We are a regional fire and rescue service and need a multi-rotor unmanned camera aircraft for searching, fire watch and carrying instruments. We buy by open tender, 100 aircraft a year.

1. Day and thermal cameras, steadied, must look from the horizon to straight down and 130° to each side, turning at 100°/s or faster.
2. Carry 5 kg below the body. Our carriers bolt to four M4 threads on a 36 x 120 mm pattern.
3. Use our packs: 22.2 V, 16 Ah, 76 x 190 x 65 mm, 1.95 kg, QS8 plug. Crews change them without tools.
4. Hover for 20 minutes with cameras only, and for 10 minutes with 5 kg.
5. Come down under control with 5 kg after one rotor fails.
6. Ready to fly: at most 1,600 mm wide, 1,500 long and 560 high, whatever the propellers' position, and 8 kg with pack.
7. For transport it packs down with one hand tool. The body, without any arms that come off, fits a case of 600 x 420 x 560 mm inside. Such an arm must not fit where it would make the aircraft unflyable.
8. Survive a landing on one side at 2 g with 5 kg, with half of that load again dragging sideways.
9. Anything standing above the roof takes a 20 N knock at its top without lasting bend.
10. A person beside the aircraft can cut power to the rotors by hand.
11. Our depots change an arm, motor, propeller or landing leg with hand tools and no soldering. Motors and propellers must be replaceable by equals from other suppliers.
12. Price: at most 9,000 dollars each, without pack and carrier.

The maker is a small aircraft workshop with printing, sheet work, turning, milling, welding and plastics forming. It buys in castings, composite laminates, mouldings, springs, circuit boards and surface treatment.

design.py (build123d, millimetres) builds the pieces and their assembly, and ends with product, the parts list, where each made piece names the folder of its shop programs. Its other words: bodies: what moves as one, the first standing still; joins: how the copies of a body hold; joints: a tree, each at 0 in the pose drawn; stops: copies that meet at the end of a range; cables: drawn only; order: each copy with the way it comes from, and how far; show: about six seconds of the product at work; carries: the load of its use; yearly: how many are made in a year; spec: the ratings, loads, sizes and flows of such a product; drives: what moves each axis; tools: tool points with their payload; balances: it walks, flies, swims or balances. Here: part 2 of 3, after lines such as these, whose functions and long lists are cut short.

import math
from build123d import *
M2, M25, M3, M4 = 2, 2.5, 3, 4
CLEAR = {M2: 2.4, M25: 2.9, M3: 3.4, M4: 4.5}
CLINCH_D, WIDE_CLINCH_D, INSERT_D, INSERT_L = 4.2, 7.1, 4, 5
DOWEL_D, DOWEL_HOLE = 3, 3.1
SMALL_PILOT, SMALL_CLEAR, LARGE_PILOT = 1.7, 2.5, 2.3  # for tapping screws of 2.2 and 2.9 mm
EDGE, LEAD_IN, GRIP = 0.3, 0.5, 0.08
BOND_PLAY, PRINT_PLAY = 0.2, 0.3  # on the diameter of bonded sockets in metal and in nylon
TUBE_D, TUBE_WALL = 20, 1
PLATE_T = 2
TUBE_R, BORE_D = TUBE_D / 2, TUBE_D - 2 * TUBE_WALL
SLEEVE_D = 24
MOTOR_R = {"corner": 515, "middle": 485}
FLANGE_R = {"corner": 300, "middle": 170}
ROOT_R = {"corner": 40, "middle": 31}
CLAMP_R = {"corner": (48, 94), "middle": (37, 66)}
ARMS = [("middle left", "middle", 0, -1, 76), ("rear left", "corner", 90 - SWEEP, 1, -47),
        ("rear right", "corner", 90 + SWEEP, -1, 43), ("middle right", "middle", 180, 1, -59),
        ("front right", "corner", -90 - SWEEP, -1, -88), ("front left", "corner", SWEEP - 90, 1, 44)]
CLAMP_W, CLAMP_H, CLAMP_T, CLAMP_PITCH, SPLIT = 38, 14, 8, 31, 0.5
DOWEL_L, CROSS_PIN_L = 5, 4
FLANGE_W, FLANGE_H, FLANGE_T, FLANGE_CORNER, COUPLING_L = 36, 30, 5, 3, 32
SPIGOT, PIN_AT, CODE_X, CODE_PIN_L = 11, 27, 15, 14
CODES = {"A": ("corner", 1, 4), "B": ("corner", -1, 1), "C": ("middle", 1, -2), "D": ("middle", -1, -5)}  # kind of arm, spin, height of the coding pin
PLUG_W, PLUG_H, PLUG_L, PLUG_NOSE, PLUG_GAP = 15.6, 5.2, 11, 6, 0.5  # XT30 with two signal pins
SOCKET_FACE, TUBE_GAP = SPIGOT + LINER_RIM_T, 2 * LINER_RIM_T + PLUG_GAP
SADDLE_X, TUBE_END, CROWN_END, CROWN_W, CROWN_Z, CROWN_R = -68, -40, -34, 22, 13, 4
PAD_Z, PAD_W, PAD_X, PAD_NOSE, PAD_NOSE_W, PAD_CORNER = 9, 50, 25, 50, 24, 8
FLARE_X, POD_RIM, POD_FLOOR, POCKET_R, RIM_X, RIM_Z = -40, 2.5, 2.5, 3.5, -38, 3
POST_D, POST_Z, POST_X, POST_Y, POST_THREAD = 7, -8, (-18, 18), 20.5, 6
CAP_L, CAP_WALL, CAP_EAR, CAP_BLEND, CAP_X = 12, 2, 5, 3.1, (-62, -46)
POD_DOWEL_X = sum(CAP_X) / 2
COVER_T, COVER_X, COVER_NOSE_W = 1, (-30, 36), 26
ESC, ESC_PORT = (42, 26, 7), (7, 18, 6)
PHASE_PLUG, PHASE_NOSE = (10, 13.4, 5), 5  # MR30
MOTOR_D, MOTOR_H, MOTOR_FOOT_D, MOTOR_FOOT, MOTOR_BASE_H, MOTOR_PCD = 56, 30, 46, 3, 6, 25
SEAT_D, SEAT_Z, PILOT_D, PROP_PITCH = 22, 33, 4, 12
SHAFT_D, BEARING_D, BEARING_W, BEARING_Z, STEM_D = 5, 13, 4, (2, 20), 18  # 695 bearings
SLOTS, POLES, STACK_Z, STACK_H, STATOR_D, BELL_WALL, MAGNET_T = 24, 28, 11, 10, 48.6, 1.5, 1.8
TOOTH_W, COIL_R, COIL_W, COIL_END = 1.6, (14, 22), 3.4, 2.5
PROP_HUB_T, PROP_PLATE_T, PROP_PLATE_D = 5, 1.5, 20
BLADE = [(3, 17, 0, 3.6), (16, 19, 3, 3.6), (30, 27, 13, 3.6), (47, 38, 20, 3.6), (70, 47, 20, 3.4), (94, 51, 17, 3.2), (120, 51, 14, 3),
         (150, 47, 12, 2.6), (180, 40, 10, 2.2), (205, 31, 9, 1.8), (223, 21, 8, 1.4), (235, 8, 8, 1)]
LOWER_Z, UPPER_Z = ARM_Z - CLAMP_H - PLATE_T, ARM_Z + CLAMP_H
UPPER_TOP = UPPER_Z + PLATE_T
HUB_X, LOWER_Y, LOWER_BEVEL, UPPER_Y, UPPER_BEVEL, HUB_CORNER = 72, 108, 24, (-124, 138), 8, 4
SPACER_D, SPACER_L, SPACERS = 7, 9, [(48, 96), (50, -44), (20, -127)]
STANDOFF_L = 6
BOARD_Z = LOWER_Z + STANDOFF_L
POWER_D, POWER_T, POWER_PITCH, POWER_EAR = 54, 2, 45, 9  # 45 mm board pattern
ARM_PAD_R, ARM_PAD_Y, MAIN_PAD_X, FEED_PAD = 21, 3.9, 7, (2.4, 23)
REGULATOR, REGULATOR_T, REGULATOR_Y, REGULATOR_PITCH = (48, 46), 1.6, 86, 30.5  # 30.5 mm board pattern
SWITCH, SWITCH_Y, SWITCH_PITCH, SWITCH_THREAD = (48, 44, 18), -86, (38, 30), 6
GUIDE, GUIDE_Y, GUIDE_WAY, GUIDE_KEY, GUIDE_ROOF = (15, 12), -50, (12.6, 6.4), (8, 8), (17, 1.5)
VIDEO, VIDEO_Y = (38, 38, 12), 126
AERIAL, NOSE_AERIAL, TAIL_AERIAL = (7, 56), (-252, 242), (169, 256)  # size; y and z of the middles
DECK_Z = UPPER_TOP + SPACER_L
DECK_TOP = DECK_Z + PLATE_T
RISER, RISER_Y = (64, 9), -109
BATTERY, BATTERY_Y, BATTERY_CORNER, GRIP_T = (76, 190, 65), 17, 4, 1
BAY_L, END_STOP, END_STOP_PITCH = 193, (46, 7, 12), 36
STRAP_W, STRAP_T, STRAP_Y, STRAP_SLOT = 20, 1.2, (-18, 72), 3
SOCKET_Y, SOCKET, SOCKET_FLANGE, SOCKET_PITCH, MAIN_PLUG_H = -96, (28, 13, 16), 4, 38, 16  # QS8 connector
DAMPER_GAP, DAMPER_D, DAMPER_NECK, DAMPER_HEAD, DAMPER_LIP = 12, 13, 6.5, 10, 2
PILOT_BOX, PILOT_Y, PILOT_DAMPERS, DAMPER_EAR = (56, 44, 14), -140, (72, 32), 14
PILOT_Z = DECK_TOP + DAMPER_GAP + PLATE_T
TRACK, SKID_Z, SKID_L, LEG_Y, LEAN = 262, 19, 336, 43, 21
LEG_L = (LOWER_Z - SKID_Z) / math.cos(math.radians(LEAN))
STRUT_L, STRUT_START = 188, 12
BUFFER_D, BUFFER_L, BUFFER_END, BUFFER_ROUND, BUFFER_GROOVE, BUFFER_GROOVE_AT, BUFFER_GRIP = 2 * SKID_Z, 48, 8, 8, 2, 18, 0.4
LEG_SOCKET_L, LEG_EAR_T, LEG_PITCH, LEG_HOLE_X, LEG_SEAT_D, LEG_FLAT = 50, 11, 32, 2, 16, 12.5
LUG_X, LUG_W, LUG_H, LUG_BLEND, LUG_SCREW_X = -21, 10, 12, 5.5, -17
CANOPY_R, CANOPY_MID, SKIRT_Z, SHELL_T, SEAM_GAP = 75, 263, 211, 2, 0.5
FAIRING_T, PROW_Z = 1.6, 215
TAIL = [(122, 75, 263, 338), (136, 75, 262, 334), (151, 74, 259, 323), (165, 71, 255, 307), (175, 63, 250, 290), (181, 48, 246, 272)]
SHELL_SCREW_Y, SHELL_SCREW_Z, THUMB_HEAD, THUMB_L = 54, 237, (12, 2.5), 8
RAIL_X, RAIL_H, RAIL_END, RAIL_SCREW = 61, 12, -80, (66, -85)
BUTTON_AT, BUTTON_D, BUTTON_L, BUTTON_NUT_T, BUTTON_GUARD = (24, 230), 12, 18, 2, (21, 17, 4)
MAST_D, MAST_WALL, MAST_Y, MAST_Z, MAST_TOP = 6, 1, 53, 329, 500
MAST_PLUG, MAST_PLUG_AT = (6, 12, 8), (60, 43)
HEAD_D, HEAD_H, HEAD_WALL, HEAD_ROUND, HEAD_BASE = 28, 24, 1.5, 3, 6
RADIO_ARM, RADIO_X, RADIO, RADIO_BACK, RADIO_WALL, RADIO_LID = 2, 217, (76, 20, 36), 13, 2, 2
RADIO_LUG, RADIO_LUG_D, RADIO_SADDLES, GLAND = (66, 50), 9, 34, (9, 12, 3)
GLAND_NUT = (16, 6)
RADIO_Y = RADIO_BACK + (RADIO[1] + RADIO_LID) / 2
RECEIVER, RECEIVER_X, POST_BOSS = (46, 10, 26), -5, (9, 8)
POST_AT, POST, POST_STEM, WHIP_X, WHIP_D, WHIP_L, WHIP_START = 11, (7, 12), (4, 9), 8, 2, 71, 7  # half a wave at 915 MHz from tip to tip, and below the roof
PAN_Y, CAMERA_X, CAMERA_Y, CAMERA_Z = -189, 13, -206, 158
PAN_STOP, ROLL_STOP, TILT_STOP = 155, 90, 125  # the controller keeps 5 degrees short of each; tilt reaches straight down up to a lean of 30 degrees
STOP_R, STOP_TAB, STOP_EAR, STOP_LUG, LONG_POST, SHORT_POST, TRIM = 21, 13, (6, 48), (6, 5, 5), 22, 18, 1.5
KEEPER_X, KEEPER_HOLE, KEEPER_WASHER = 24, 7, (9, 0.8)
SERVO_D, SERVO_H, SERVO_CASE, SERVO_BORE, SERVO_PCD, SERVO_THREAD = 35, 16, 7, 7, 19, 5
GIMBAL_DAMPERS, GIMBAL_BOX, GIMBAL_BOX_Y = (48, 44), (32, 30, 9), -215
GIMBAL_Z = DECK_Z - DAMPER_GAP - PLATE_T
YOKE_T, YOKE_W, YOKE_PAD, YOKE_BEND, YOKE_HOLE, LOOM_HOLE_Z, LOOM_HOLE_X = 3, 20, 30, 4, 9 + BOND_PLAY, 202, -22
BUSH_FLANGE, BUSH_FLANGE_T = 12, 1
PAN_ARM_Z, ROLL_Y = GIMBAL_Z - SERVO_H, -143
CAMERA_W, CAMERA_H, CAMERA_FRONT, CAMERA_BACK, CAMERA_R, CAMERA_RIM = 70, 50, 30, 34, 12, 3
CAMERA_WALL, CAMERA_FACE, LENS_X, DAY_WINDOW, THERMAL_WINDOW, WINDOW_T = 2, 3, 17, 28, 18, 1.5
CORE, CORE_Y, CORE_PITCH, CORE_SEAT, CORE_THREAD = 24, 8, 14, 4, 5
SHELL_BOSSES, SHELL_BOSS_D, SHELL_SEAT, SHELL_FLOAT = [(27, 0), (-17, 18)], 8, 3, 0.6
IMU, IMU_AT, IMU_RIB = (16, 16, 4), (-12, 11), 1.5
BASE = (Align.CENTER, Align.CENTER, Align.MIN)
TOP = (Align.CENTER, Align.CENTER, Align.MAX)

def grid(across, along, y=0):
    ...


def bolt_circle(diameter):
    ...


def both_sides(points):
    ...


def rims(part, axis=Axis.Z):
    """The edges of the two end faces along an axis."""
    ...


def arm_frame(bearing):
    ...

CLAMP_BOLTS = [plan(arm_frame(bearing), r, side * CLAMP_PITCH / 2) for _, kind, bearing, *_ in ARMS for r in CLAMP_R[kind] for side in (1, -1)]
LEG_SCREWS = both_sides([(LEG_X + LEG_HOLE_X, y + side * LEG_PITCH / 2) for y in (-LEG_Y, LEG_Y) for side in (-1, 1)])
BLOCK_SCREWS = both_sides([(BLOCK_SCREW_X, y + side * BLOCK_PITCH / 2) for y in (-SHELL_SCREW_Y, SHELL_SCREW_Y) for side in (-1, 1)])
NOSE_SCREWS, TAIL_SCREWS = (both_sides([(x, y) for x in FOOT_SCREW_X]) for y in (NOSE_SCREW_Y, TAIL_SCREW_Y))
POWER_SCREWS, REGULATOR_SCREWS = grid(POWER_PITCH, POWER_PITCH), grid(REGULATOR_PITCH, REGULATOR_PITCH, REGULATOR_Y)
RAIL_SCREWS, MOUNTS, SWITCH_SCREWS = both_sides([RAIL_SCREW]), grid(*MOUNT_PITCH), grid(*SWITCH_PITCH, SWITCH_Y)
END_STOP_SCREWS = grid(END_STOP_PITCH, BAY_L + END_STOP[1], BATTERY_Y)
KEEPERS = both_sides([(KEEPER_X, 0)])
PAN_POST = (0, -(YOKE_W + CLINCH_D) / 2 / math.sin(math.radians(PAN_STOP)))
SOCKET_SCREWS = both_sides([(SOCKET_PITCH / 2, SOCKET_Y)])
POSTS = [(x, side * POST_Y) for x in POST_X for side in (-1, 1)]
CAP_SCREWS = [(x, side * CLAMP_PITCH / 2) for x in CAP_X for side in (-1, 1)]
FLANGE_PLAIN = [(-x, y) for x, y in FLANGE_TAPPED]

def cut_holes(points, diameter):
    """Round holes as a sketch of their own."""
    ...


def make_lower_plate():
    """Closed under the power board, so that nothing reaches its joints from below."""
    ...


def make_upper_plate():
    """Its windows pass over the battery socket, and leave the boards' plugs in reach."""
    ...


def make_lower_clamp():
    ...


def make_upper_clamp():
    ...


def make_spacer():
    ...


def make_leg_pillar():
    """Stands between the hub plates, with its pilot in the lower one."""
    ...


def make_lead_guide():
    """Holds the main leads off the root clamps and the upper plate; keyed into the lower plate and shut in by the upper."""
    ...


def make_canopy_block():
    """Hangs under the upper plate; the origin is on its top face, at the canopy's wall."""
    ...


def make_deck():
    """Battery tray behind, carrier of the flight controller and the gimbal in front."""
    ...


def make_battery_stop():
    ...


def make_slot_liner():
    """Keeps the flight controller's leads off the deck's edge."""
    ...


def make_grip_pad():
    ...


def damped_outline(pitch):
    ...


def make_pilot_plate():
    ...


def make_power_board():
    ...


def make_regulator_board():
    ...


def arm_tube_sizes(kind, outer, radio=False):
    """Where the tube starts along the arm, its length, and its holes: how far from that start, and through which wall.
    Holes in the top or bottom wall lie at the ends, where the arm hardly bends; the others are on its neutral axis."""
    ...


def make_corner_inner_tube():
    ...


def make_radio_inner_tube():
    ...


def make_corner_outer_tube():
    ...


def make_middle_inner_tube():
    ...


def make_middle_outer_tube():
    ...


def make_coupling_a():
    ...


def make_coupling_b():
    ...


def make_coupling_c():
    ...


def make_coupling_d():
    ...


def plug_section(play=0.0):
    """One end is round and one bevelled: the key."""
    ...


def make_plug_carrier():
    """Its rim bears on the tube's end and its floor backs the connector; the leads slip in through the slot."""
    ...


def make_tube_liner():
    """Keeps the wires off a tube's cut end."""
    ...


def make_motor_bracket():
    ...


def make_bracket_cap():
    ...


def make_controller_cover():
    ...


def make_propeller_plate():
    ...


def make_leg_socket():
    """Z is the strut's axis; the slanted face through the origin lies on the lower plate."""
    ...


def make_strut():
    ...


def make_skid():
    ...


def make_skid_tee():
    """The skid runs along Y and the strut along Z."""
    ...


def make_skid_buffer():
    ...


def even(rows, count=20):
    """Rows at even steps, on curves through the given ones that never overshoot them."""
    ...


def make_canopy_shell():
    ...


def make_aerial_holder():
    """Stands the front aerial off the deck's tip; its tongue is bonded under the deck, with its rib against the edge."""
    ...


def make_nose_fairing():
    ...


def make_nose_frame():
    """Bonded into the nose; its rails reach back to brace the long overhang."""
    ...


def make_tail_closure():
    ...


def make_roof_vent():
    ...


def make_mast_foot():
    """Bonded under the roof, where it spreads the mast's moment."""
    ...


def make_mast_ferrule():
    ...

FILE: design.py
def make_mast_cap():
    with BuildPart() as cap:
        Cylinder(HEAD_D / 2, HEAD_H - 2, align=BASE)
        fillet(cap.edges().sort_by(Axis.Z)[-1], HEAD_ROUND)
        offset(amount=-HEAD_WALL, openings=cap.faces().sort_by(Axis.Z)[0])
    return cap.part


# ================================================================ radio box: Z leaves the arm sideways, the origin is on the arm's axis
def radio_outline():
    with BuildSketch() as outline:
        RectangleRounded(RADIO[0], RADIO[2], 1)
        with Locations(*both_sides([(RADIO_LUG[0] / 2, 0)])):
            SlotCenterToCenter(RADIO_LUG[1], RADIO_LUG_D, rotation=90)
    return outline.sketch


def make_radio_box():
    with BuildPart() as box:
        with BuildSketch(Plane.XY.offset(RADIO_BACK)):
            add(radio_outline())
        extrude(amount=RADIO[1])
        with Locations(*[(x, 0, SPLIT) for x in (-RADIO_SADDLES / 2, RADIO_SADDLES / 2)]):
            Box(CAP_L, CLAMP_W, RADIO_BACK - SPLIT + RADIO_WALL, align=BASE)
        Cylinder(TUBE_R, RADIO[0], rotation=(0, 90, 0), mode=Mode.SUBTRACT)
        with Locations(Plane.YZ.offset(-RADIO[0] / 2) * Pos(0, RADIO_Y)):
            Cylinder(GLAND_NUT[0] / 2, GLAND_NUT[1], align=TOP)
            Cylinder(GLAND[0] / 2, GLAND[1], align=TOP)
            Cylinder(GLAND[2] / 2, 2 * GLAND[1], mode=Mode.SUBTRACT)
        with Locations((RADIO_SADDLES / 2, 0)):  # for the dowel that keeps the dipole upright
            Cylinder((DOWEL_D + BOND_PLAY) / 2, TUBE_R - TUBE_WALL + DOWEL_L, align=BASE, mode=Mode.SUBTRACT)
        with BuildSketch(Plane.XY.offset(RADIO_BACK + RADIO_WALL)):
            RectangleRounded(RADIO[0] - 2 * RADIO_WALL, RADIO[2] - 2 * RADIO_WALL, 1)
        extrude(amount=RADIO[1], mode=Mode.SUBTRACT)
        with Locations(*[Plane.YZ.offset(RADIO[0] / 2) * Pos(side * POST_AT, RADIO_Y) for side in (-1, 1)]):
            Cylinder(POST_BOSS[0] / 2, POST_BOSS[1], align=TOP)
            Hole((POST_STEM[0] + PRINT_PLAY) / 2, POST_STEM[1])
        with BuildSketch(Plane.XY.offset(SPLIT)):
            add(cut_holes(grid(RADIO_SADDLES, CLAMP_PITCH), LARGE_PILOT))
        extrude(amount=10, mode=Mode.SUBTRACT)
        with BuildSketch(Plane.XY.offset(RADIO_BACK + RADIO[1])):
            add(cut_holes(grid(*RADIO_LUG), SMALL_PILOT))
        extrude(amount=-10, mode=Mode.SUBTRACT)
    return box.part


def make_radio_lid():
    with BuildPart() as lid:
        extrude(radio_outline(), RADIO_LID)
        with BuildSketch():
            RectangleRounded(RADIO[0] - 2 * RADIO_WALL - 0.5, RADIO[2] - 2 * RADIO_WALL - 0.5, 1)
            RectangleRounded(RADIO[0] - 2 * RADIO_WALL - 3, RADIO[2] - 2 * RADIO_WALL - 3, 1, mode=Mode.SUBTRACT)
        extrude(amount=-RADIO_LID)
        extrude(cut_holes(grid(*RADIO_LUG), SMALL_CLEAR), RADIO_LID, mode=Mode.SUBTRACT)
    return lid.part


def make_dipole_post():
    with BuildPart() as post:
        Cylinder(POST[0] / 2, POST[1], align=BASE)
        Cylinder(POST_STEM[0] / 2, POST_STEM[1], align=TOP)
        chamfer(rims(post), EDGE)
        with Locations(Plane.XZ * Pos(0, WHIP_X)):
            Hole(WHIP_D / 2 + 0.05)
    return post.part


def make_dipole_rod():
    with BuildPart() as rod:
        Cylinder(WHIP_D / 2, WHIP_L, align=BASE)
    return rod.part


# ================================================================ gimbal
def servo_seat(trim=False):
    """With trim, the screws stand in slots along X, by which the axis is balanced."""
    with BuildSketch() as holes:
        with Locations(*bolt_circle(SERVO_PCD)):
            if trim:
                SlotCenterToCenter(2 * TRIM, CLEAR[M25])
            else:
                Circle(CLEAR[M25] / 2)
        Circle(YOKE_HOLE / 2)
    return holes.sketch


def make_gimbal_plate():
    """Carries the pan stop's post, and two keeper posts that catch on the deck if the dampers let go."""
    with BuildPart() as plate:
        with BuildSketch():
            add(damped_outline(GIMBAL_DAMPERS))
            with Locations(PAN_POST):
                Circle(STOP_TAB / 2)
            add([servo_seat(), cut_holes([*KEEPERS, PAN_POST], CLINCH_D)], mode=Mode.SUBTRACT)
        extrude(amount=PLATE_T)
    return plate.part


def yoke_leg(length, trim=False, loom_at=None, tab=False, ears=False):
    """One flat leg of a bent arm, from the motor's axis along +X to the bend. The tab carries the roll stop's post, and the ears meet it."""
    with BuildSketch() as leg:
        Circle(YOKE_PAD / 2)
        Rectangle(length - YOKE_BEND - YOKE_T, YOKE_W, align=(Align.MIN, Align.CENTER))
        fillet(leg.vertices().filter_by(lambda v: 1 < v.X < YOKE_PAD / 2 - 1), HUB_CORNER)
        if tab:
            SlotCenterPoint((0, -STOP_R / 2), (0, -STOP_R), STOP_TAB)
        if ears:
            with Locations((CLINCH_D / 2, 0)):
                RectangleRounded(*STOP_EAR, 1, align=(Align.MIN, Align.CENTER))
        add(servo_seat(trim), mode=Mode.SUBTRACT)
        if loom_at:
            add(cut_holes([(loom_at, 0)], YOKE_HOLE), mode=Mode.SUBTRACT)
    return leg.sketch


def make_yoke(reach, rise, legs, post):
    """An angle: one motor's axis is Z; the other's runs along X, rise above the underside; reach is to the outer face, where a stop's post stands at (y, z)."""
    bend = YOKE_BEND + YOKE_T
    with BuildPart() as yoke:
        extrude(legs[0], YOKE_T)
        with BuildSketch(Plane((reach, 0, rise), x_dir=(0, 0, -1), z_dir=(-1, 0, 0))):
            add(legs[1])
        extrude(amount=YOKE_T)
        with BuildSketch(Plane.XZ):
            with Locations((reach - bend, bend)):
                Circle(bend)
                Circle(YOKE_BEND, mode=Mode.SUBTRACT)
                Rectangle(bend, bend, align=(Align.MIN, Align.MAX), mode=Mode.INTERSECT)
        extrude(amount=YOKE_W / 2, both=True)
        with Locations(Plane.YZ.offset(reach) * Pos(*post)):
            Hole(CLINCH_D / 2, YOKE_T)
    return yoke.part


PAN_REACH, PAN_RISE = ROLL_Y + YOKE_T - PAN_Y, PAN_ARM_Z - CAMERA_Z
ROLL_REACH, ROLL_RISE = CAMERA_W / 2 + SERVO_H + YOKE_T - CAMERA_X, ROLL_Y - SERVO_H - CAMERA_Y


def pan_arm_sizes():
    return PAN_REACH, PAN_RISE, (yoke_leg(PAN_REACH, trim=True), yoke_leg(PAN_RISE, loom_at=LOOM_HOLE_Z - CAMERA_Z, tab=True)), (STOP_R, PAN_RISE)


def roll_yoke_sizes():
    return ROLL_REACH, ROLL_RISE, (yoke_leg(ROLL_REACH, trim=True, loom_at=-LOOM_HOLE_X, ears=True), yoke_leg(ROLL_RISE)), (0, ROLL_RISE - STOP_R)


def make_pan_arm():
    return make_yoke(*pan_arm_sizes())


def make_roll_yoke():
    return make_yoke(*roll_yoke_sizes())


def camera_body(wall=0.0, face=0.0):
    with BuildPart() as body:
        with BuildSketch(Plane.XZ.offset(wall - CAMERA_BACK)):
            RectangleRounded(CAMERA_W - 2 * wall, CAMERA_H - 2 * wall, CAMERA_R - wall)
        extrude(amount=CAMERA_BACK + CAMERA_FRONT - wall - face)
        fillet(body.faces().sort_by(Axis.Y)[-1].edges(), CAMERA_R - 0.5 - wall)
        fillet(body.faces().sort_by(Axis.Y)[0].edges(), CAMERA_RIM - wall)
    return body.part


def make_camera_shell(side, window):
    """Half of the camera's housing, about the tilt axis. The right half carries the tilt motor, the lugs of its stop and the gyroscope; the left half the screws."""
    outer, room = camera_body(), camera_body(CAMERA_WALL, CAMERA_FACE)
    with BuildPart() as fittings:
        with BuildSketch(Plane.YZ):
            add(cut_holes(SHELL_BOSSES, SHELL_BOSS_D))
        extrude(amount=CAMERA_W, both=True)
        with Locations((side * LENS_X, CORE_Y, -CORE / 2)):
            Box(SHELL_BOSS_D, CORE, CAMERA_H, align=TOP)
        if side < 0:  # two ribs under the roof square the gyroscope
            with Locations(*[(IMU_AT[0], IMU_AT[1] + way * (IMU[1] + IMU_RIB + PRINT_PLAY) / 2, CAMERA_H / 2 - CAMERA_WALL - IMU_RIB) for way in (-1, 1)]):
                Box(IMU[0], IMU_RIB, 2 * IMU_RIB, align=BASE)
    with BuildPart() as shell:
        add(outer)
        if side < 0:
            with Locations(*[Rot(way * TILT_STOP, 0, 0) * Pos(-CAMERA_W / 2 - STOP_LUG[0], STOP_R, way * (CLINCH_D + STOP_LUG[2]) / 2) for way in (-1, 1)]):
                Box(STOP_LUG[0] + CAMERA_R, *STOP_LUG[1:], align=(Align.MIN, Align.CENTER, Align.CENTER))
        add(room - fittings.part, mode=Mode.SUBTRACT)
        split(bisect_by=Plane.YZ, keep=Keep.TOP if side > 0 else Keep.BOTTOM)
        with Locations(Plane.XZ.offset(CAMERA_FRONT) * Pos(side * LENS_X, 0)):
            CounterBoreHole(window / 2 - 1.5, (window + PRINT_PLAY) / 2, WINDOW_T, CAMERA_FACE + 1)
        with Locations(*[Pos(side * LENS_X, CORE_Y + y, -CAMERA_H / 2) * Rot(180, 0, 0) for y in (-CORE_PITCH / 2, CORE_PITCH / 2)]):
            CounterBoreHole(CLEAR[M2] / 2, 2.25, (CAMERA_H - CORE) / 2 - CORE_SEAT, (CAMERA_H - CORE) / 2)
        with BuildSketch(Plane.YZ):  # pilots on the left half enter the right half
            add(cut_holes(SHELL_BOSSES, 5 if side > 0 else 5 + PRINT_PLAY))
            if side < 0:  # the rear seat locates; the front one is a slot that points at it
                rear, front = map(Vector, SHELL_BOSSES)
                SlotCenterPoint(front, front + (rear - front).normalized() * SHELL_FLOAT / 2, 5 + PRINT_PLAY)
        extrude(amount=-1.5 if side > 0 else -1.7, mode=Mode.ADD if side > 0 else Mode.SUBTRACT)
        with Locations(*[Plane.YZ.offset(CAMERA_W / 2) * Pos(y, z) for y, z in SHELL_BOSSES]):
            if side > 0:
                CounterBoreHole(SMALL_CLEAR / 2, 2.4, CAMERA_W / 2 - SHELL_SEAT, CAMERA_W)
            else:
                Hole(SMALL_PILOT / 2, CAMERA_W / 2 + 10 + SHELL_SEAT)
        if side < 0:
            with BuildSketch(Plane.YZ.offset(-CAMERA_W / 2)):
                add(servo_seat())
            extrude(amount=CAMERA_WALL + 1, mode=Mode.SUBTRACT)
    return shell.part


def make_left_camera_shell():
    return make_camera_shell(1, DAY_WINDOW)


def make_right_camera_shell():
    return make_camera_shell(-1, THERMAL_WINDOW)


# ================================================================ bought units
def make_motor_base():
    with BuildPart() as base:
        Cylinder(MOTOR_FOOT_D / 2, MOTOR_FOOT, align=BASE)
        with Locations((0, 0, MOTOR_FOOT)):
            Cylinder(MOTOR_D / 2, MOTOR_BASE_H - MOTOR_FOOT, align=BASE)
        Cylinder(STEM_D / 2, BEARING_Z[1] + BEARING_W, align=BASE)
        Hole(BEARING_D / 2 - 1)
        with Locations((0, 0, 0), (0, 0, BEARING_Z[1])):
            Cylinder(BEARING_D / 2, BEARING_Z[0] + BEARING_W, align=BASE, mode=Mode.SUBTRACT)
        with BuildSketch():
            add(cut_holes(bolt_circle(MOTOR_PCD), M3))
            with PolarLocations(18, 4, 0):
                SlotOverall(12, 6, rotation=90)
        extrude(amount=MOTOR_BASE_H, mode=Mode.SUBTRACT)
    return base.part


def stator_teeth():
    with BuildSketch() as teeth:
        with PolarLocations(STATOR_D / 4, SLOTS):
            Rectangle(STATOR_D / 2 - 1, TOOTH_W)
    return teeth.sketch


def make_motor_stator():
    with BuildPart() as stator:
        with BuildSketch(Plane.XY.offset(STACK_Z)):
            Circle(COIL_R[0])
            add(stator_teeth())
            with PolarLocations(STATOR_D / 2 - 0.8, SLOTS):
                Rectangle(1.3, 5)
            Circle(STEM_D / 2, mode=Mode.SUBTRACT)
        extrude(amount=STACK_H)
    return stator.part


def make_motor_winding():
    with BuildPart() as winding:
        with PolarLocations(sum(COIL_R) / 2, SLOTS):
            with Locations((0, 0, STACK_Z + STACK_H / 2)):
                Box(COIL_R[1] - COIL_R[0], COIL_W, STACK_H + 2 * COIL_END)
        with BuildSketch(Plane.XY.offset(STACK_Z - COIL_END)):
            Circle(COIL_R[0] + 1)
            Circle(COIL_R[0] - 2, mode=Mode.SUBTRACT)
        extrude(amount=COIL_END)
        with BuildSketch(Plane.XY.offset(STACK_Z)):
            add(stator_teeth())
        extrude(amount=STACK_H, mode=Mode.SUBTRACT)
    return winding.part


def make_motor_bearing():
    with BuildPart() as bearing:
        Cylinder(BEARING_D / 2, BEARING_W, align=BASE)
        Hole(SHAFT_D / 2 + 0.02)
        with BuildSketch(Plane.XY, Plane.XY.offset(BEARING_W)):
            Circle(BEARING_D / 2 - 1)
            Circle(SHAFT_D / 2 + 1.3, mode=Mode.SUBTRACT)
        extrude(amount=EDGE, both=True, mode=Mode.SUBTRACT)
    return bearing.part


def make_motor_bell():
    with BuildPart() as bell:
        with BuildSketch(Plane.XZ):
            outer, inner, skirt, hub = MOTOR_D / 2, MOTOR_D / 2 - BELL_WALL, MOTOR_BASE_H + 1, BEARING_Z[1] + BEARING_W
            Polygon((inner, skirt), (outer, skirt), (outer, MOTOR_H - 3), (outer - 2, MOTOR_H - 1), (SEAT_D / 2, MOTOR_H), (SEAT_D / 2, SEAT_Z), (SHAFT_D / 2, SEAT_Z),
                    (SHAFT_D / 2, hub + 0.05), (SHAFT_D / 2 + 1, hub + 0.05), (SHAFT_D / 2 + 1, hub + 1), (SEAT_D / 2, hub + 1), (SEAT_D / 2, MOTOR_H - 3), (inner, MOTOR_H - 4), align=None)
        revolve(axis=Axis.Z)
        with BuildSketch(Plane.XY.offset(hub + 0.5)):
            add(cut_holes(both_sides([(PROP_PITCH / 2, 0)]), M3))
            with PolarLocations(19, 6, 30):
                Trapezoid(17, 9, 65, rotation=90)
        extrude(amount=SEAT_Z, mode=Mode.SUBTRACT)
    return bell.part


def make_motor_magnets():
    with BuildPart() as magnets:
        with BuildSketch(Plane.XY.offset(STACK_Z - 1)):
            Circle(MOTOR_D / 2 - BELL_WALL)
            Circle(MOTOR_D / 2 - BELL_WALL - MAGNET_T, mode=Mode.SUBTRACT)
            with PolarLocations(MOTOR_D / 2 - BELL_WALL - MAGNET_T, POLES):
                Rectangle(2 * MAGNET_T - 1, 1, mode=Mode.SUBTRACT)
        extrude(amount=STACK_H + 2)
    return magnets.part


CLIP_Z, CLIP_T, CLIP_GROOVE = BEARING_Z[0] - 0.65, 0.6, 4


def make_motor_shaft():
    with BuildPart() as shaft:
        with BuildSketch(Plane.XZ):
            r, groove, tip = SHAFT_D / 2, CLIP_GROOVE / 2, SEAT_Z + PROP_HUB_T + PROP_PLATE_T
            Polygon((0, 0), (r, 0), (r, CLIP_Z), (groove, CLIP_Z), (groove, CLIP_Z + CLIP_T), (r, CLIP_Z + CLIP_T), (r, SEAT_Z), (PILOT_D / 2, SEAT_Z),
                    (PILOT_D / 2, tip - LEAD_IN), (PILOT_D / 2 - LEAD_IN, tip), (0, tip), align=None)
        revolve(axis=Axis.Z)
    return shaft.part


def make_motor_circlip():
    with BuildPart() as clip:
        with BuildSketch(Plane.XY.offset(CLIP_Z)):
            Circle(4.5)
            Circle(CLIP_GROOVE / 2, mode=Mode.SUBTRACT)
            Rectangle(SHAFT_D, CLIP_GROOVE - 0.7, align=(Align.MIN, Align.CENTER), mode=Mode.SUBTRACT)
        extrude(amount=CLIP_T)
    return clip.part


def blade_section(radius, chord, pitch, thick, hand):
    """A cambered aerofoil across the blade; the leading edge is the higher one."""
    camber, turn, skins = 0.03 * chord * min(pitch / 10, 1), math.radians(pitch), []
    for side in (1, -1):
        points = []
        for along in (side * f for f in (-1, -0.7, -0.25, 0.25, 0.7, 1)):
            u, v = chord / 2 * along, side * thick / 2 * (1 - along ** 2) ** 0.7 * (1 + 0.3 * along) + camber * (0.5 - along ** 2)
            points.append(Vector(radius, hand * (u * math.cos(turn) - v * math.sin(turn)), u * math.sin(turn) + v * math.cos(turn)))
        skins.append(Edge.make_spline(points, parameters=[0, 0.15, 0.375, 0.625, 0.85, 1]))
    return Wire(skins)


def make_propeller(hand):
    blade = Solid.make_loft([blade_section(*row, hand) for row in even(BLADE)])
    with BuildPart() as propeller:
        Cylinder(SEAT_D / 2, PROP_HUB_T)
        add([blade, blade.rotate(Axis.Z, 180)])
        Hole(PILOT_D / 2 + 0.02)
        with Locations(*both_sides([(PROP_PITCH / 2, 0)])):
            Hole(CLEAR[M3] / 2)
    return propeller.part


def make_case(size, corner=2, sockets=(), fins=0):
    """A cased electronic unit standing on z = 0; sockets are (x, y, width, length) on its lid."""
    with BuildPart() as case:
        with BuildSketch():
            RectangleRounded(size[0], size[1], corner)
        extrude(amount=size[2])
        chamfer(case.faces().sort_by(Axis.Z)[-1].edges(), LEAD_IN)
        for x, y, width, length in sockets:
            with Locations((x, y, size[2])):
                Box(width, length, 3, align=TOP, mode=Mode.SUBTRACT)
        if fins:
            with Locations((0, 0, size[2])):
                with GridLocations(size[0] / (fins + 1), 0, fins, 1):
                    Box(size[0] / (fins + 1) / 2, size[1], size[2] / 4, align=TOP, mode=Mode.SUBTRACT)
    return case.part


PILOT_PORTS = [(x, y, 10, 4) for y in (13, 4) for x in (-19, -6, 6, 19)]  # JST GH sockets


def make_speed_controller():
    """Has a socket at each end: for the arm's lead, and raised for the motor's."""
    case = make_case(ESC, fins=6)
    with BuildPart() as unit:
        add(case)
        with Locations((-ESC[0] / 2, 0)):
            Box(*ESC_PORT[:2], ESC[2], align=(Align.MIN, Align.CENTER, Align.MIN))
        with Locations((ESC[0] / 2, 0)):
            Box(*ESC_PORT[:2], ESC[2] + ESC_PORT[2], align=(Align.MAX, Align.CENTER, Align.MIN))
        with BuildSketch(Plane.YZ.offset(-ESC[0] / 2)):
            with Locations((0, ESC[2] / 2)):
                add(plug_section(-0.75 - GRIP / 2))
        extrude(amount=PLUG_NOSE, mode=Mode.SUBTRACT)
        with Locations((ESC[0] / 2 - ESC_PORT[0], 0, ESC[2] + ESC_PORT[2] / 2)):
            Box(PHASE_NOSE + PLUG_GAP, PHASE_PLUG[1] - 1.5 - GRIP, PHASE_PLUG[2] - 1.5 - GRIP, align=(Align.MIN, Align.CENTER, Align.CENTER), mode=Mode.SUBTRACT)
    return unit.part


def make_phase_plug():
    with BuildPart() as plug:
        Box(*PHASE_PLUG, align=(Align.MAX, Align.CENTER, Align.CENTER))
        Box(PHASE_NOSE, PHASE_PLUG[1] - 1.5, PHASE_PLUG[2] - 1.5, align=(Align.MIN, Align.CENTER, Align.CENTER))
        chamfer(plug.faces().sort_by(Axis.X)[-1].edges(), EDGE)
    return plug.part


SWITCH_PORTS = [(0, -18, 10, 4), (11, 12, 4, 6)]  # for the flight controller and for the button


def make_main_switch():
    case = make_case(SWITCH, sockets=SWITCH_PORTS)
    with BuildPart() as unit:
        add(case)
        extrude(cut_holes(grid(*SWITCH_PITCH), M3), SWITCH_THREAD, mode=Mode.SUBTRACT)
    return unit.part


def make_battery():
    with BuildPart() as pack:
        with BuildSketch(Plane.XZ):
            RectangleRounded(BATTERY[0], BATTERY[2], BATTERY_CORNER, align=(Align.CENTER, Align.MIN))
        extrude(amount=BATTERY[1] / 2, both=True)
        fillet(rims(pack, Axis.Y), 2)
    return pack.part


def make_strap():
    with BuildPart() as strap:
        with BuildSketch(Plane.XZ):
            for grow, mode in ((STRAP_T, Mode.ADD), (0, Mode.SUBTRACT)):
                with Locations((0, -grow)):
                    loop = Rectangle(BATTERY[0] + 2 * grow, PLATE_T + GRIP_T + BATTERY[2] + 2 * grow, align=(Align.CENTER, Align.MIN), mode=Mode.PRIVATE)
                low, high = loop.vertices().group_by(Axis.Y)
                add(loop.face().fillet_2d(BATTERY_CORNER + grow, high), mode=mode)
        extrude(amount=STRAP_W / 2, both=True)
    return strap.part


def make_battery_socket():
    """Its flange, with two threaded inserts, lies under the deck."""
    with BuildPart() as socket:
        with BuildSketch():
            SlotCenterToCenter(SOCKET_PITCH, 8)
            Rectangle(*SOCKET[:2])
            add(cut_holes(both_sides([(SOCKET_PITCH / 2, 0)]), M3), mode=Mode.SUBTRACT)
        extrude(amount=-SOCKET_FLANGE)
        with BuildSketch() as body:
            Rectangle(*SOCKET[:2])
            chamfer(body.vertices().group_by(Axis.X)[0], 3)
        extrude(amount=SOCKET[2])
        with Locations((0, 0, SOCKET[2])):
            Box(SOCKET[0] - 6, SOCKET[1] - 4, 10, align=TOP, mode=Mode.SUBTRACT)
        extrude(cut_holes(both_sides([(MAIN_PAD_X, 0)]), 7), -2 * SOCKET_FLANGE)
    return socket.part


def make_battery_plug():
    with BuildPart() as plug:
        with BuildSketch() as body:
            Rectangle(*SOCKET[:2])
            chamfer(body.vertices().group_by(Axis.X)[0], 3)
        extrude(amount=MAIN_PLUG_H)
        Box(SOCKET[0] - 6 + GRIP, SOCKET[1] - 4 + GRIP, 9, align=TOP)
    return plug.part


def make_arm_socket():
    with BuildPart() as socket:
        extrude(plug_section(), -PLUG_L)
        extrude(plug_section(-0.7), -PLUG_NOSE, mode=Mode.SUBTRACT)
        chamfer(socket.faces().sort_by(Axis.Z)[-1].inner_wires()[0].edges(), EDGE)
    return socket.part


def make_arm_plug():
    with BuildPart() as plug:
        extrude(plug_section(), PLUG_L)
        extrude(plug_section(-0.75), PLUG_GAP - PLUG_NOSE)
        chamfer(plug.faces().sort_by(Axis.Z)[0].edges(), LEAD_IN)
    return plug.part


def make_mast_connector(half):
    """The socket (0) or the plug (1) of the mast lead; they meet on z = 0."""
    with BuildPart() as body:
        Box(*MAST_PLUG, align=BASE if half else TOP)
        Box(MAST_PLUG[0] - 2 + half * GRIP, MAST_PLUG[1] - 2 + half * GRIP, 5 - half / 2, align=TOP, mode=Mode.ADD if half else Mode.SUBTRACT)
    return body.part


def make_damper():
    """A hollow rubber ball between two plates; z = 0 is the top of the lower one."""
    with BuildPart() as damper:
        with BuildSketch(Plane.XZ):
            neck, head = DAMPER_NECK / 2, DAMPER_HEAD / 2
            with BuildLine():
                foot = [(head, 0), (neck, 0), (neck, -PLATE_T), (head, -PLATE_T), (neck, -PLATE_T - DAMPER_LIP), (2, -PLATE_T - DAMPER_LIP), (2, 1)]
                Polyline(*foot)
                Polyline(*[(r, DAMPER_GAP - z) for r, z in foot])
                ThreePointArc((head, 0), (DAMPER_D / 2, DAMPER_GAP / 2), (head, DAMPER_GAP))
                ThreePointArc((2, 1), (DAMPER_D / 2 - 1.5, DAMPER_GAP / 2), (2, DAMPER_GAP - 1))
            make_face()
        revolve(axis=Axis.Z)
    return damper.part


def make_servo_case():
    with BuildPart() as case:
        Cylinder(SERVO_D / 2, SERVO_CASE, align=BASE)
        chamfer(case.edges().sort_by(Axis.Z)[0], 1)
        Cylinder(SERVO_BORE / 2 + 2, SERVO_H - 2, align=BASE)
        Hole(SERVO_BORE / 2)
        extrude(cut_holes(bolt_circle(SERVO_PCD), M25), SERVO_THREAD, mode=Mode.SUBTRACT)
    return case.part


def make_servo_output():
    with BuildPart() as output:
        with Locations((0, 0, SERVO_H)):
            Cylinder(SERVO_D / 2, SERVO_H - SERVO_CASE - 0.1, align=TOP)
        chamfer(output.edges().sort_by(Axis.Z)[-1], 1)
        Cylinder(SERVO_BORE / 2 + 2.03, SERVO_H - 1.9, align=BASE, mode=Mode.SUBTRACT)
        Hole(SERVO_BORE / 2)
        with BuildSketch(Plane.XY.offset(SERVO_H)):
            add(cut_holes(bolt_circle(SERVO_PCD), M25))
        extrude(amount=-SERVO_THREAD, mode=Mode.SUBTRACT)
    return output.part


def make_cable_bush(length):
    with BuildPart() as bush:
        Cylinder(BUSH_FLANGE / 2, BUSH_FLANGE_T, align=BASE)
        Cylinder((YOKE_HOLE - BOND_PLAY) / 2, length, align=TOP)
        Hole(SERVO_BORE / 2)
        fillet(bush.faces().sort_by(Axis.Z)[-1].edges(), LEAD_IN)
    return bush.part


def make_camera_core(lens):
    """Z is the optical axis."""
    with BuildPart() as core:
        Box(CORE, CORE, CORE)
        Cylinder(lens / 2, CAMERA_FRONT + CORE_Y - CAMERA_FACE - 0.5, align=BASE)
        with BuildSketch(Plane.XZ.offset(CORE / 2)):
            add(cut_holes([(0, z) for z in (-CORE_PITCH / 2, CORE_PITCH / 2)], M2))
        extrude(amount=-CORE_THREAD, mode=Mode.SUBTRACT)
    return core.part


def make_disc(diameter, height):
    with BuildPart() as disc:
        Cylinder(diameter / 2, height, align=BASE)
    return disc.part


def make_button():
    with BuildPart() as button:
        Cylinder(BUTTON_D / 2, BUTTON_L, align=TOP)
        Cylinder(BUTTON_D / 2 + 1.5, 1.5, align=BASE)
        Cylinder(BUTTON_D / 2 - 1, 3, align=BASE)
    return button.part


def make_button_nut():
    with BuildPart() as nut:
        with BuildSketch():
            RegularPolygon(BUTTON_D / 2 + 1, 6, major_radius=False)
            Circle(BUTTON_D / 2, mode=Mode.SUBTRACT)
        extrude(amount=BUTTON_NUT_T)
    return nut.part


# ================================================================ fasteners
CAP_HEADS = {M2: (3.8, 2, 1.5), M3: (5.5, 3, 2.5)}  # ISO 4762: head diameter, height, key
BUTTON_HEADS = {M25: (4.7, 1.4, 1.5), M3: (5.7, 1.65, 2), M4: (7.6, 2.2, 2.5)}  # ISO 7380


def make_screw(size, length, heads=CAP_HEADS):
    diameter, height, key = heads[size]
    with BuildPart() as screw:
        with BuildSketch(Plane.XZ):
            rim = [(diameter / 2, 0.9 * height), (0.45 * diameter, height)] if heads is CAP_HEADS else [(diameter / 2, 0.15 * height), (0.42 * diameter, 0.55 * height), (0.22 * diameter, height)]
            Polygon((0, -length), (0.38 * size, -length), (size / 2, 0.12 * size - length), (size / 2, 0), (diameter / 2, 0), *rim, (0, height), align=None)
        revolve(axis=Axis.Z)
        with BuildSketch(Plane.XY.offset(height)):
            RegularPolygon(key / 2, 6, major_radius=False)
        extrude(amount=-0.55 * height, mode=Mode.SUBTRACT)
    return screw.part


def make_tapping_screw(size, length):
    head, height = 0.95 * size, 0.83 * size
    with BuildPart() as screw:
        with BuildSketch(Plane.XZ):
            Polygon((0, -length), (0.1 * size, -length), (size / 2, 0.8 * size - length), (size / 2, 0), (head, 0), (head, 0.58 * height), (0.65 * head, height), (0, height), align=None)
        revolve(axis=Axis.Z)
        with BuildSketch(Plane.XY.offset(height)):
            Rectangle(size, size / 4)
            Rectangle(size / 4, size)
        extrude(amount=-height / 2, mode=Mode.SUBTRACT)
    return screw.part


def make_thumb_screw():
    with BuildPart() as screw:
        Cylinder(THUMB_HEAD[0] / 2, THUMB_HEAD[1], align=BASE)
        Cylinder(M3 / 2, THUMB_L, align=TOP)
        chamfer(rims(screw), EDGE)
        with PolarLocations(THUMB_HEAD[0] / 2, 24):
            Box(LEAD_IN, LEAD_IN, THUMB_HEAD[1], rotation=(0, 0, 45), align=BASE, mode=Mode.SUBTRACT)
    return screw.part


def make_washer(diameter, thickness):
    with BuildPart() as washer:
        Cylinder(diameter / 2, thickness, align=BASE)
        Hole(M3 / 2 + 0.1)
    return washer.part


def make_bush(diameter, low, high, head=None, size=M3):
    """A threaded insert or standoff or, with a head, a self-clinching nut."""
    with BuildPart() as bush:
        with Locations((0, 0, low)):
            Cylinder(diameter / 2, high - low, align=BASE)
        if head:
            Cylinder(head / 2, high, align=BASE)
        Hole(size / 2)
    return bush.part


# ================================================================ places
FLIP = Rot(180, 0, 0)
ALONG = Location(Plane.YZ)  # a piece's Z along the arm and its Y up
AGAINST = Rot(0, 0, 180) * ALONG
ROOTS = [arm_frame(bearing) for _, _, bearing, *_ in ARMS]
KINDS = [kind for _, kind, *_ in ARMS]
LETTERS = [next(code for code, row in CODES.items() if row[:2] == (kind, spin)) for _, kind, _, spin, _ in ARMS]
JOINTS = [root * Pos(FLANGE_R[kind], 0) for root, kind in zip(ROOTS, KINDS)]

PODS = [root * Pos(MOTOR_R[kind], 0) * Rot(180 * (kind == "middle"), 0, 0) for root, kind in zip(ROOTS, KINDS)]
MOTORS = [pod * Pos(0, 0, PAD_Z) for pod in PODS]
BELLS = [Pos(motor.position) * Rot(0, 0, blades) * Rot(180 * (kind == "middle"), 0, 0) for motor, (_, kind, _, _, blades) in zip(MOTORS, ARMS)]
PROPELLERS = [Pos((bell * Pos(0, 0, SEAT_Z + PROP_HUB_T / 2)).position) * Rot(0, 0, arm[4]) for bell, arm in zip(BELLS, ARMS)]
SKIDS = [Pos(side * TRACK / 2, 0, SKID_Z) * Rot(0, 0, 90 - 90 * side) for side in (1, -1)]
LEGS = [skid * Pos(0, y) * Rot(0, -LEAN, 0) for skid in SKIDS for y in (-LEG_Y, LEG_Y)]
BLOCKS = [Rot(0, 0, turn) * Pos(CANOPY_R - SHELL_T, y, UPPER_Z) for turn in (0, 180) for y in (-SHELL_SCREW_Y, SHELL_SCREW_Y)]
RADIO_AT = ROOTS[RADIO_ARM] * Pos(RADIO_X, 0) * Rot(-90, 0, 0)
DIPOLE_AT = ROOTS[RADIO_ARM] * Pos(RADIO_X + RADIO[0] / 2, RADIO_Y)
CAMERA_AT = Pos(CAMERA_X, CAMERA_Y, CAMERA_Z)
SERVOS = [Pos(0, PAN_Y, GIMBAL_Z) * FLIP, Pos(0, ROLL_Y, CAMERA_Z) * Rot(90, 0, 0), CAMERA_AT * Pos(-CAMERA_W / 2 - SERVO_H, 0) * Rot(0, 90, 0)]
SERVO_WALLS = [(PLATE_T, YOKE_T), (YOKE_T, YOKE_T), (YOKE_T, CAMERA_WALL)]  # what lies under the screws on case and output
BUSHES = [Pos(0, ROLL_Y + YOKE_T, LOOM_HOLE_Z) * Rot(-90, 0, 0),
          *[place for first, second in zip(SERVOS, SERVOS[1:]) for place in (first * Pos(0, 0, SERVO_H + YOKE_T), second * Pos(0, 0, -YOKE_T) * FLIP)],
          Pos(LOOM_HOLE_X, ROLL_Y - SERVO_H - YOKE_T, CAMERA_Z) * Rot(90, 0, 0)]
BUTTON_PLACE = Pos(BUTTON_AT[0], TAIL[-1][0], BUTTON_AT[1]) * Rot(-90, 0, 0)
BATTERY_Z = DECK_TOP + GRIP_T
MAST_JOINT = Pos(*MAST_PLUG_AT, UPPER_TOP + MAST_PLUG[2])
LINERS = [place for root, kind in zip(ROOTS, KINDS) for place in (root * Pos(ROOT_R[kind], 0) * AGAINST, root * Pos(MOTOR_R[kind] + TUBE_END, 0) * ALONG)] + [Pos(0, PAN_Y, DECK_TOP)]


def at(points, z, turn=Pos()):
    return [Pos(x, y, z) * turn for x, y in points]


def arms_of(kind, but=None):
    return [root for k, root in enumerate(ROOTS) if KINDS[k] == kind and k != but]


def halves(code):
    return [joint * way for joint, letter in zip(JOINTS, LETTERS) if letter == code for way in (AGAINST, ALONG)]


if __name__ == "__main__":
    corner_inner, corner_outer, middle_inner, middle_outer = make_corner_inner_tube(), make_corner_outer_tube(), make_middle_inner_tube(), make_middle_outer_tube()
    lower_clamp, upper_clamp, liner = make_lower_clamp(), make_upper_clamp(), make_tube_liner()
    coupling_a, coupling_b, coupling_c, coupling_d = make_coupling_a(), make_coupling_b(), make_coupling_c(), make_coupling_d()
    carrier, arm_socket, arm_plug, phase_plug = make_plug_carrier(), make_arm_socket(), make_arm_plug(), make_phase_plug()
    bracket, cap, cover, controller = make_motor_bracket(), make_bracket_cap(), make_controller_cover(), make_speed_controller()
    motor_base, stator, winding, bearing = make_motor_base(), make_motor_stator(), make_motor_winding(), make_motor_bearing()
    bell, magnets, shaft, circlip = make_motor_bell(), make_motor_magnets(), make_motor_shaft(), make_motor_circlip()
    anticlockwise, clockwise, propeller_plate = make_propeller(1), make_propeller(-1), make_propeller_plate()
    leg_socket, strut, skid, tee, buffer = make_leg_socket(), make_strut(), make_skid(), make_skid_tee(), make_skid_buffer()
    spacer, block, damper, strap = make_spacer(), make_canopy_block(), make_damper(), make_strap()
    pillar, end_stop, aerial, thumb_screw, washer = make_leg_pillar(), make_battery_stop(), make_disc(*AERIAL), make_thumb_screw(), make_washer(*KEEPER_WASHER)
    servo_case, servo_output, bush, post, rod = make_servo_case(), make_servo_output(), make_cable_bush(YOKE_T), make_dipole_post(), make_dipole_rod()
    cap_m2x8, cap_m3x10, cap_m3x12, cap_m3x16, cap_m3x22 = (make_screw(*size) for size in ((M2, 8), (M3, 10), (M3, 12), (M3, 16), (M3, 22)))
    button_m25x6, button_m3x6, button_m3x8, button_m4x40 = (make_screw(*size, BUTTON_HEADS) for size in ((M25, 6), (M3, 6), (M3, 8), (M4, 40)))
    tapping, long_tapping, stout_tapping, thick_tapping = (make_tapping_screw(*size) for size in ((2.2, 9.5), (2.2, 13), (2.9, 9.5), (2.9, 13)))
    clinch_nut, standoff, insert = make_bush(CLINCH_D, -0.9, 1.5, 6.3), make_bush(CLINCH_D, 0, STANDOFF_L), make_bush(INSERT_D, -INSERT_L, 0)
    mount, long_post, short_post = make_bush(WIDE_CLINCH_D, 0, STANDOFF_L, size=M4), make_bush(CLINCH_D, 0, LONG_POST), make_bush(CLINCH_D, 0, SHORT_POST)
    dowel, cross_pin, code_pin = make_disc(DOWEL_D, DOWEL_L), make_disc(DOWEL_D, CROSS_PIN_L), make_disc(DOWEL_D, CODE_PIN_L)

    assembly = Compound(children=[
        Pos(0, 0, LOWER_Z) * make_lower_plate(),  # Lower plate-1
        Pos(0, 0, UPPER_Z) * make_upper_plate(),  # Upper plate-1
        *[root * Pos(r, 0) * FLIP * ALONG * lower_clamp for root, kind in zip(ROOTS, KINDS) for r in CLAMP_R[kind]],  # Lower clamp
        *[root * Pos(r, 0) * ALONG * upper_clamp for root, kind in zip(ROOTS, KINDS) for r in CLAMP_R[kind]],  # Upper clamp
        *[place * button_m3x8 for place in at(CLAMP_BOLTS, LOWER_Z, FLIP)],  # Clamp screw
        *[root * Pos(CLAMP_R[kind][0], 0, -CLAMP_H) * dowel for root, kind in zip(ROOTS, KINDS)],  # Root dowel
        *[place * cap_m3x22 for place in at(CLAMP_BOLTS, UPPER_TOP)],  # Clamp bolt
        *[root * Pos(arm_tube_sizes("corner", False)[0], 0) * corner_inner for root in arms_of("corner", but=RADIO_ARM)],  # Corner inner tube
        ROOTS[RADIO_ARM] * Pos(ROOT_R["corner"], 0) * make_radio_inner_tube(),  # Radio inner tube-1
        *[root * Pos(arm_tube_sizes("corner", True)[0], 0) * corner_outer for root in arms_of("corner")],  # Corner outer tube
        *[root * Pos(arm_tube_sizes("middle", False)[0], 0) * middle_inner for root in arms_of("middle")],  # Middle inner tube
        *[root * Pos(arm_tube_sizes("middle", True)[0], 0) * middle_outer for root in arms_of("middle")],  # Middle outer tube
        *[place * coupling_a for place in halves("A")],  # Coupling A
        *[place * coupling_b for place in halves("B")],  # Coupling B
        *[place * coupling_c for place in halves("C")],  # Coupling C
        *[place * coupling_d for place in halves("D")],  # Coupling D
        *[joint * AGAINST * Pos(CODE_X, CODES[code][2], FLANGE_T - CODE_PIN_L) * code_pin for joint, code in zip(JOINTS, LETTERS)],  # Coding pin
        *[joint * way * Pos(SLEEVE_D / 2, 0, PIN_AT) * Rot(0, -90, 0) * cross_pin for joint in JOINTS for way in (AGAINST, ALONG)],  # Cross pin
        *[joint * way * place * cap_m3x10 for joint in JOINTS for way in (AGAINST, ALONG) for place in at(FLANGE_PLAIN, FLANGE_T)],  # Flange screw
        *[joint * Pos(x, 0) * ALONG * turn * carrier for joint in JOINTS for x, turn in ((SOCKET_FACE, FLIP), (SOCKET_FACE + PLUG_GAP, Pos()))],  # Plug carrier
        *[joint * Pos(SOCKET_FACE, 0) * ALONG * arm_socket for joint in JOINTS],  # Arm socket
        *[joint * Pos(SOCKET_FACE + PLUG_GAP, 0) * ALONG * arm_plug for joint in JOINTS],  # Arm plug
        *[place * liner for place in LINERS],  # Tube liner
        *[pod * bracket for pod in PODS],  # Motor bracket
        *[pod * Pos(POD_DOWEL_X, 0, CROWN_Z - DOWEL_L) * dowel for pod in PODS],  # Bracket dowel
        *[pod * Pos(x, 0) * FLIP * ALONG * cap for pod in PODS for x in CAP_X],  # Bracket cap
        *[pod * place * cap_m3x10 for pod in PODS for place in at(CAP_SCREWS, -CAP_EAR, FLIP)],  # Cap screw
        *[pod * Pos(0, 0, POST_Z - COVER_T) * cover for pod in PODS],  # Controller cover
        *[pod * place * button_m3x6 for pod in PODS for place in at(POSTS, POST_Z - COVER_T, FLIP)],  # Cover screw
        *[pod * Pos(0, 0, POST_Z) * controller for pod in PODS],  # Speed controller
        *[pod * Pos(-ESC[0] / 2, 0, POST_Z + ESC[2] / 2) * ALONG * FLIP * arm_plug for pod in PODS],  # Controller plug
        *[pod * Pos(ESC[0] / 2 - ESC_PORT[0], 0, POST_Z + ESC[2] + ESC_PORT[2] / 2) * phase_plug for pod in PODS],  # Phase plug
        *[pod * place * button_m3x8 for pod in PODS for place in at(bolt_circle(MOTOR_PCD), PAD_Z - POD_FLOOR, FLIP)],  # Motor screw
        *[motor * motor_base for motor in MOTORS],  # Motor base
        *[motor * stator for motor in MOTORS],  # Motor stator
        *[motor * winding for motor in MOTORS],  # Motor winding
        *[motor * Pos(0, 0, z) * bearing for motor in MOTORS for z in BEARING_Z],  # Motor bearing
        *[place * bell for place in BELLS],  # Motor bell
        *[place * magnets for place in BELLS],  # Motor magnets
        *[place * shaft for place in BELLS],  # Motor shaft
        *[place * circlip for place in BELLS],  # Motor circlip
        *[place * anticlockwise for place, arm in zip(PROPELLERS, ARMS) if arm[3] > 0],  # Anticlockwise propeller
        *[place * clockwise for place, arm in zip(PROPELLERS, ARMS) if arm[3] < 0],  # Clockwise propeller
        *[place * Pos(0, 0, SEAT_Z + PROP_HUB_T) * propeller_plate for place in BELLS],  # Propeller plate
        *[place * Pos(x, 0, SEAT_Z + PROP_HUB_T + PROP_PLATE_T) * cap_m3x12 for place in BELLS for x in (-PROP_PITCH / 2, PROP_PITCH / 2)],  # Propeller screw
        *[place * Pos(0, -SKID_L / 2) * Rot(0, 0, 90) * skid for place in SKIDS],  # Skid
        *[place * Rot(turn, 0, 0) * Pos(0, 0, SKID_L / 2 + BUFFER_END - BUFFER_L) * buffer for place in SKIDS for turn in (90, -90)],  # Skid buffer
        *[leg * tee for leg in LEGS],  # Skid tee
        *[leg * Pos(0, 0, STRUT_START) * Rot(0, -90, 0) * strut for leg in LEGS],  # Strut
        *[leg * Pos(0, 0, LEG_L) * leg_socket for leg in LEGS],  # Leg socket
        *[leg * Pos(LUG_SCREW_X, LUG_W / 2, LEG_L - LEG_SOCKET_L + LUG_H / 2) * Rot(-90, 0, 0) * cap_m3x10 for leg in LEGS],  # Pinch screw
        *[place * pillar for place in at(LEG_SCREWS, LOWER_Z + PLATE_T)],  # Leg pillar
        *[place * button_m4x40 for place in at(LEG_SCREWS, UPPER_TOP)],  # Leg screw
        *[place * mount for place in at(MOUNTS, LOWER_Z + PLATE_T, FLIP)],  # Payload standoff
        *[place * standoff for place in at(POWER_SCREWS + REGULATOR_SCREWS, LOWER_Z)],  # Standoff
        Pos(0, 0, BOARD_Z) * make_power_board(),  # Power board-1
        Pos(0, REGULATOR_Y, BOARD_Z) * Rot(0, 0, 180) * make_regulator_board(),  # Regulator board-1
        *[place * button_m3x6 for place in at(POWER_SCREWS, BOARD_Z + POWER_T) + at(REGULATOR_SCREWS, BOARD_Z + REGULATOR_T)],  # Board screw
        Pos(0, SWITCH_Y, LOWER_Z + PLATE_T) * make_main_switch(),  # Main switch-1
        *[place * button_m3x6 for place in at(SWITCH_SCREWS, LOWER_Z, FLIP)],  # Switch screw
        Pos(0, GUIDE_Y, LOWER_Z + PLATE_T) * make_lead_guide(),  # Lead guide-1
        Pos(0, VIDEO_Y, UPPER_Z) * FLIP * make_case(VIDEO, fins=7),  # Video transmitter-1
        Pos(0, NOSE_AERIAL[0], DECK_Z) * make_aerial_holder(),  # Aerial holder-1
        *[Pos(0, y, z - AERIAL[1] / 2) * aerial for y, z in (NOSE_AERIAL, TAIL_AERIAL)],  # Video aerial
        *[place * block for place in BLOCKS],  # Canopy block
        *[place * button_m3x8 for place in at(BLOCK_SCREWS, UPPER_TOP)],  # Block screw
        *[place * spacer for place in at(both_sides(SPACERS), UPPER_TOP)],  # Spacer
        *[place * button_m3x6 for place in at(both_sides(SPACERS), UPPER_Z, FLIP) + at(both_sides(SPACERS), DECK_TOP)],  # Spacer screw
        Pos(0, 0, DECK_Z) * make_deck(),  # Deck-1
        *[place * clinch_nut for place in at(RAIL_SCREWS, UPPER_Z, FLIP)],  # Clinch nut
        Pos(0, RISER_Y, DECK_TOP) * make_slot_liner(),  # Slot liner-1
        Pos(0, BATTERY_Y, DECK_TOP) * make_grip_pad(),  # Grip pad-1
        Pos(0, BATTERY_Y, BATTERY_Z) * make_battery(),  # Battery-1
        *[Pos(0, y, DECK_Z) * strap for y in STRAP_Y],  # Battery strap
        *[Pos(0, BATTERY_Y + side * (BAY_L + END_STOP[1]) / 2, DECK_TOP) * end_stop for side in (-1, 1)],  # Battery stop
        *[place * stout_tapping for place in at(END_STOP_SCREWS, DECK_Z, FLIP)],  # Stop screw
        Pos(0, SOCKET_Y, DECK_Z) * make_battery_socket(),  # Battery socket-1
        Pos(0, SOCKET_Y, DECK_Z + SOCKET[2]) * make_battery_plug(),  # Battery plug-1
        *[place * button_m3x6 for place in at(SOCKET_SCREWS, DECK_TOP)],  # Socket screw
        *[place * damper for place in at(grid(*PILOT_DAMPERS, PILOT_Y), DECK_TOP) + at(grid(*GIMBAL_DAMPERS, PAN_Y), GIMBAL_Z + PLATE_T)],  # Damper
        Pos(0, PILOT_Y, PILOT_Z - PLATE_T) * make_pilot_plate(),  # Pilot plate-1
        Pos(0, PILOT_Y, PILOT_Z) * make_case(PILOT_BOX, 4, PILOT_PORTS),  # Flight controller-1
        Pos(0, GIMBAL_BOX_Y, DECK_TOP) * make_case(GIMBAL_BOX),  # Gimbal controller-1
        Pos(0, PAN_Y, GIMBAL_Z) * make_gimbal_plate(),  # Gimbal plate-1
        *[Pos(0, PAN_Y) * place * short_post for place in at(KEEPERS, GIMBAL_Z)],  # Keeper post
        *[Pos(0, PAN_Y) * place * washer for place in at(KEEPERS, GIMBAL_Z + SHORT_POST)],  # Keeper washer
        *[Pos(0, PAN_Y) * place * button_m3x8 for place in at(KEEPERS, GIMBAL_Z + SHORT_POST + KEEPER_WASHER[1])],  # Keeper screw
        Pos(0, PAN_Y) * Pos(*PAN_POST, GIMBAL_Z + PLATE_T) * FLIP * long_post,  # Stop post-1
        Pos(STOP_R, ROLL_Y + YOKE_T, CAMERA_Z) * Rot(90, 0, 0) * long_post,  # Stop post-2
        Pos(-ROLL_REACH, CAMERA_Y + STOP_R, CAMERA_Z) * Rot(0, 90, 0) * short_post,  # Tilt post-1
        *[servo * servo_case for servo in SERVOS],  # Gimbal motor case
        *[servo * servo_output for servo in SERVOS],  # Gimbal motor output
        *[servo * place * button_m25x6 for servo, (back, front) in zip(SERVOS, SERVO_WALLS)
          for place in at(bolt_circle(SERVO_PCD), -back, FLIP) + at(bolt_circle(SERVO_PCD), SERVO_H + front)],  # Gimbal screw
        Location(Plane((0, PAN_Y, PAN_ARM_Z), x_dir=(0, 1, 0), z_dir=(0, 0, -1))) * make_pan_arm(),  # Pan arm-1
        Location(Plane((0, ROLL_Y - SERVO_H, CAMERA_Z), x_dir=(-1, 0, 0), z_dir=(0, -1, 0))) * make_roll_yoke(),  # Roll yoke-1
        *[place * bush for place in BUSHES],  # Cable bush
        Pos(0, PAN_Y, GIMBAL_Z + PLATE_T) * make_cable_bush(PLATE_T),  # Plate bush-1
        CAMERA_AT * make_right_camera_shell(),  # Right camera shell-1
        CAMERA_AT * make_left_camera_shell(),  # Left camera shell-1
        CAMERA_AT * Pos(-LENS_X, CORE_Y) * Rot(90, 0, 0) * make_camera_core(THERMAL_WINDOW - 2),  # Thermal camera-1
        CAMERA_AT * Pos(LENS_X, CORE_Y) * Rot(90, 0, 0) * make_camera_core(CORE - 1),  # Day camera-1
        CAMERA_AT * Pos(*IMU_AT, CAMERA_H / 2 - CAMERA_WALL) * FLIP * make_case(IMU, 1),  # Camera gyroscope-1
        CAMERA_AT * Pos(-LENS_X, WINDOW_T - CAMERA_FRONT) * Rot(90, 0, 0) * make_disc(THERMAL_WINDOW, WINDOW_T),  # Thermal window-1
        CAMERA_AT * Pos(LENS_X, WINDOW_T - CAMERA_FRONT) * Rot(90, 0, 0) * make_disc(DAY_WINDOW, WINDOW_T),  # Day window-1
        *[CAMERA_AT * place * cap_m2x8 for place in at(grid(2 * LENS_X, CORE_PITCH, CORE_Y), -CORE / 2 - CORE_SEAT, FLIP)],  # Core screw
        *[CAMERA_AT * Pos(SHELL_SEAT, y, z) * Rot(0, 90, 0) * long_tapping for y, z in SHELL_BOSSES],  # Camera screw
        make_nose_fairing(),  # Nose fairing-1
        make_nose_frame(),  # Nose frame-1
        make_tail_closure(),  # Tail closure-1
        *[place * insert for place in at(NOSE_SCREWS + TAIL_SCREWS, UPPER_TOP, FLIP)],  # Insert
        *[place * button_m3x8 for place in at(NOSE_SCREWS + TAIL_SCREWS, UPPER_Z, FLIP)],  # Fairing screw
        *[place * cap_m3x16 for place in at(RAIL_SCREWS, UPPER_TOP + RAIL_H)],  # Rail screw
        BUTTON_PLACE * make_button(),  # Enable button-1
        BUTTON_PLACE * Pos(0, 0, -FAIRING_T) * FLIP * make_button_nut(),  # Button nut-1
        make_canopy_shell(),  # Canopy shell-1
        *[place * Pos(SHELL_T, 0, SHELL_SCREW_Z - UPPER_Z) * Rot(0, 90, 0) * thumb_screw for place in BLOCKS],  # Canopy screw
        make_roof_vent(),  # Roof vent-1
        make_mast_foot(),  # Mast foot-1
        Pos(0, MAST_Y, MAST_Z) * make_mast_ferrule(),  # Mast ferrule-1
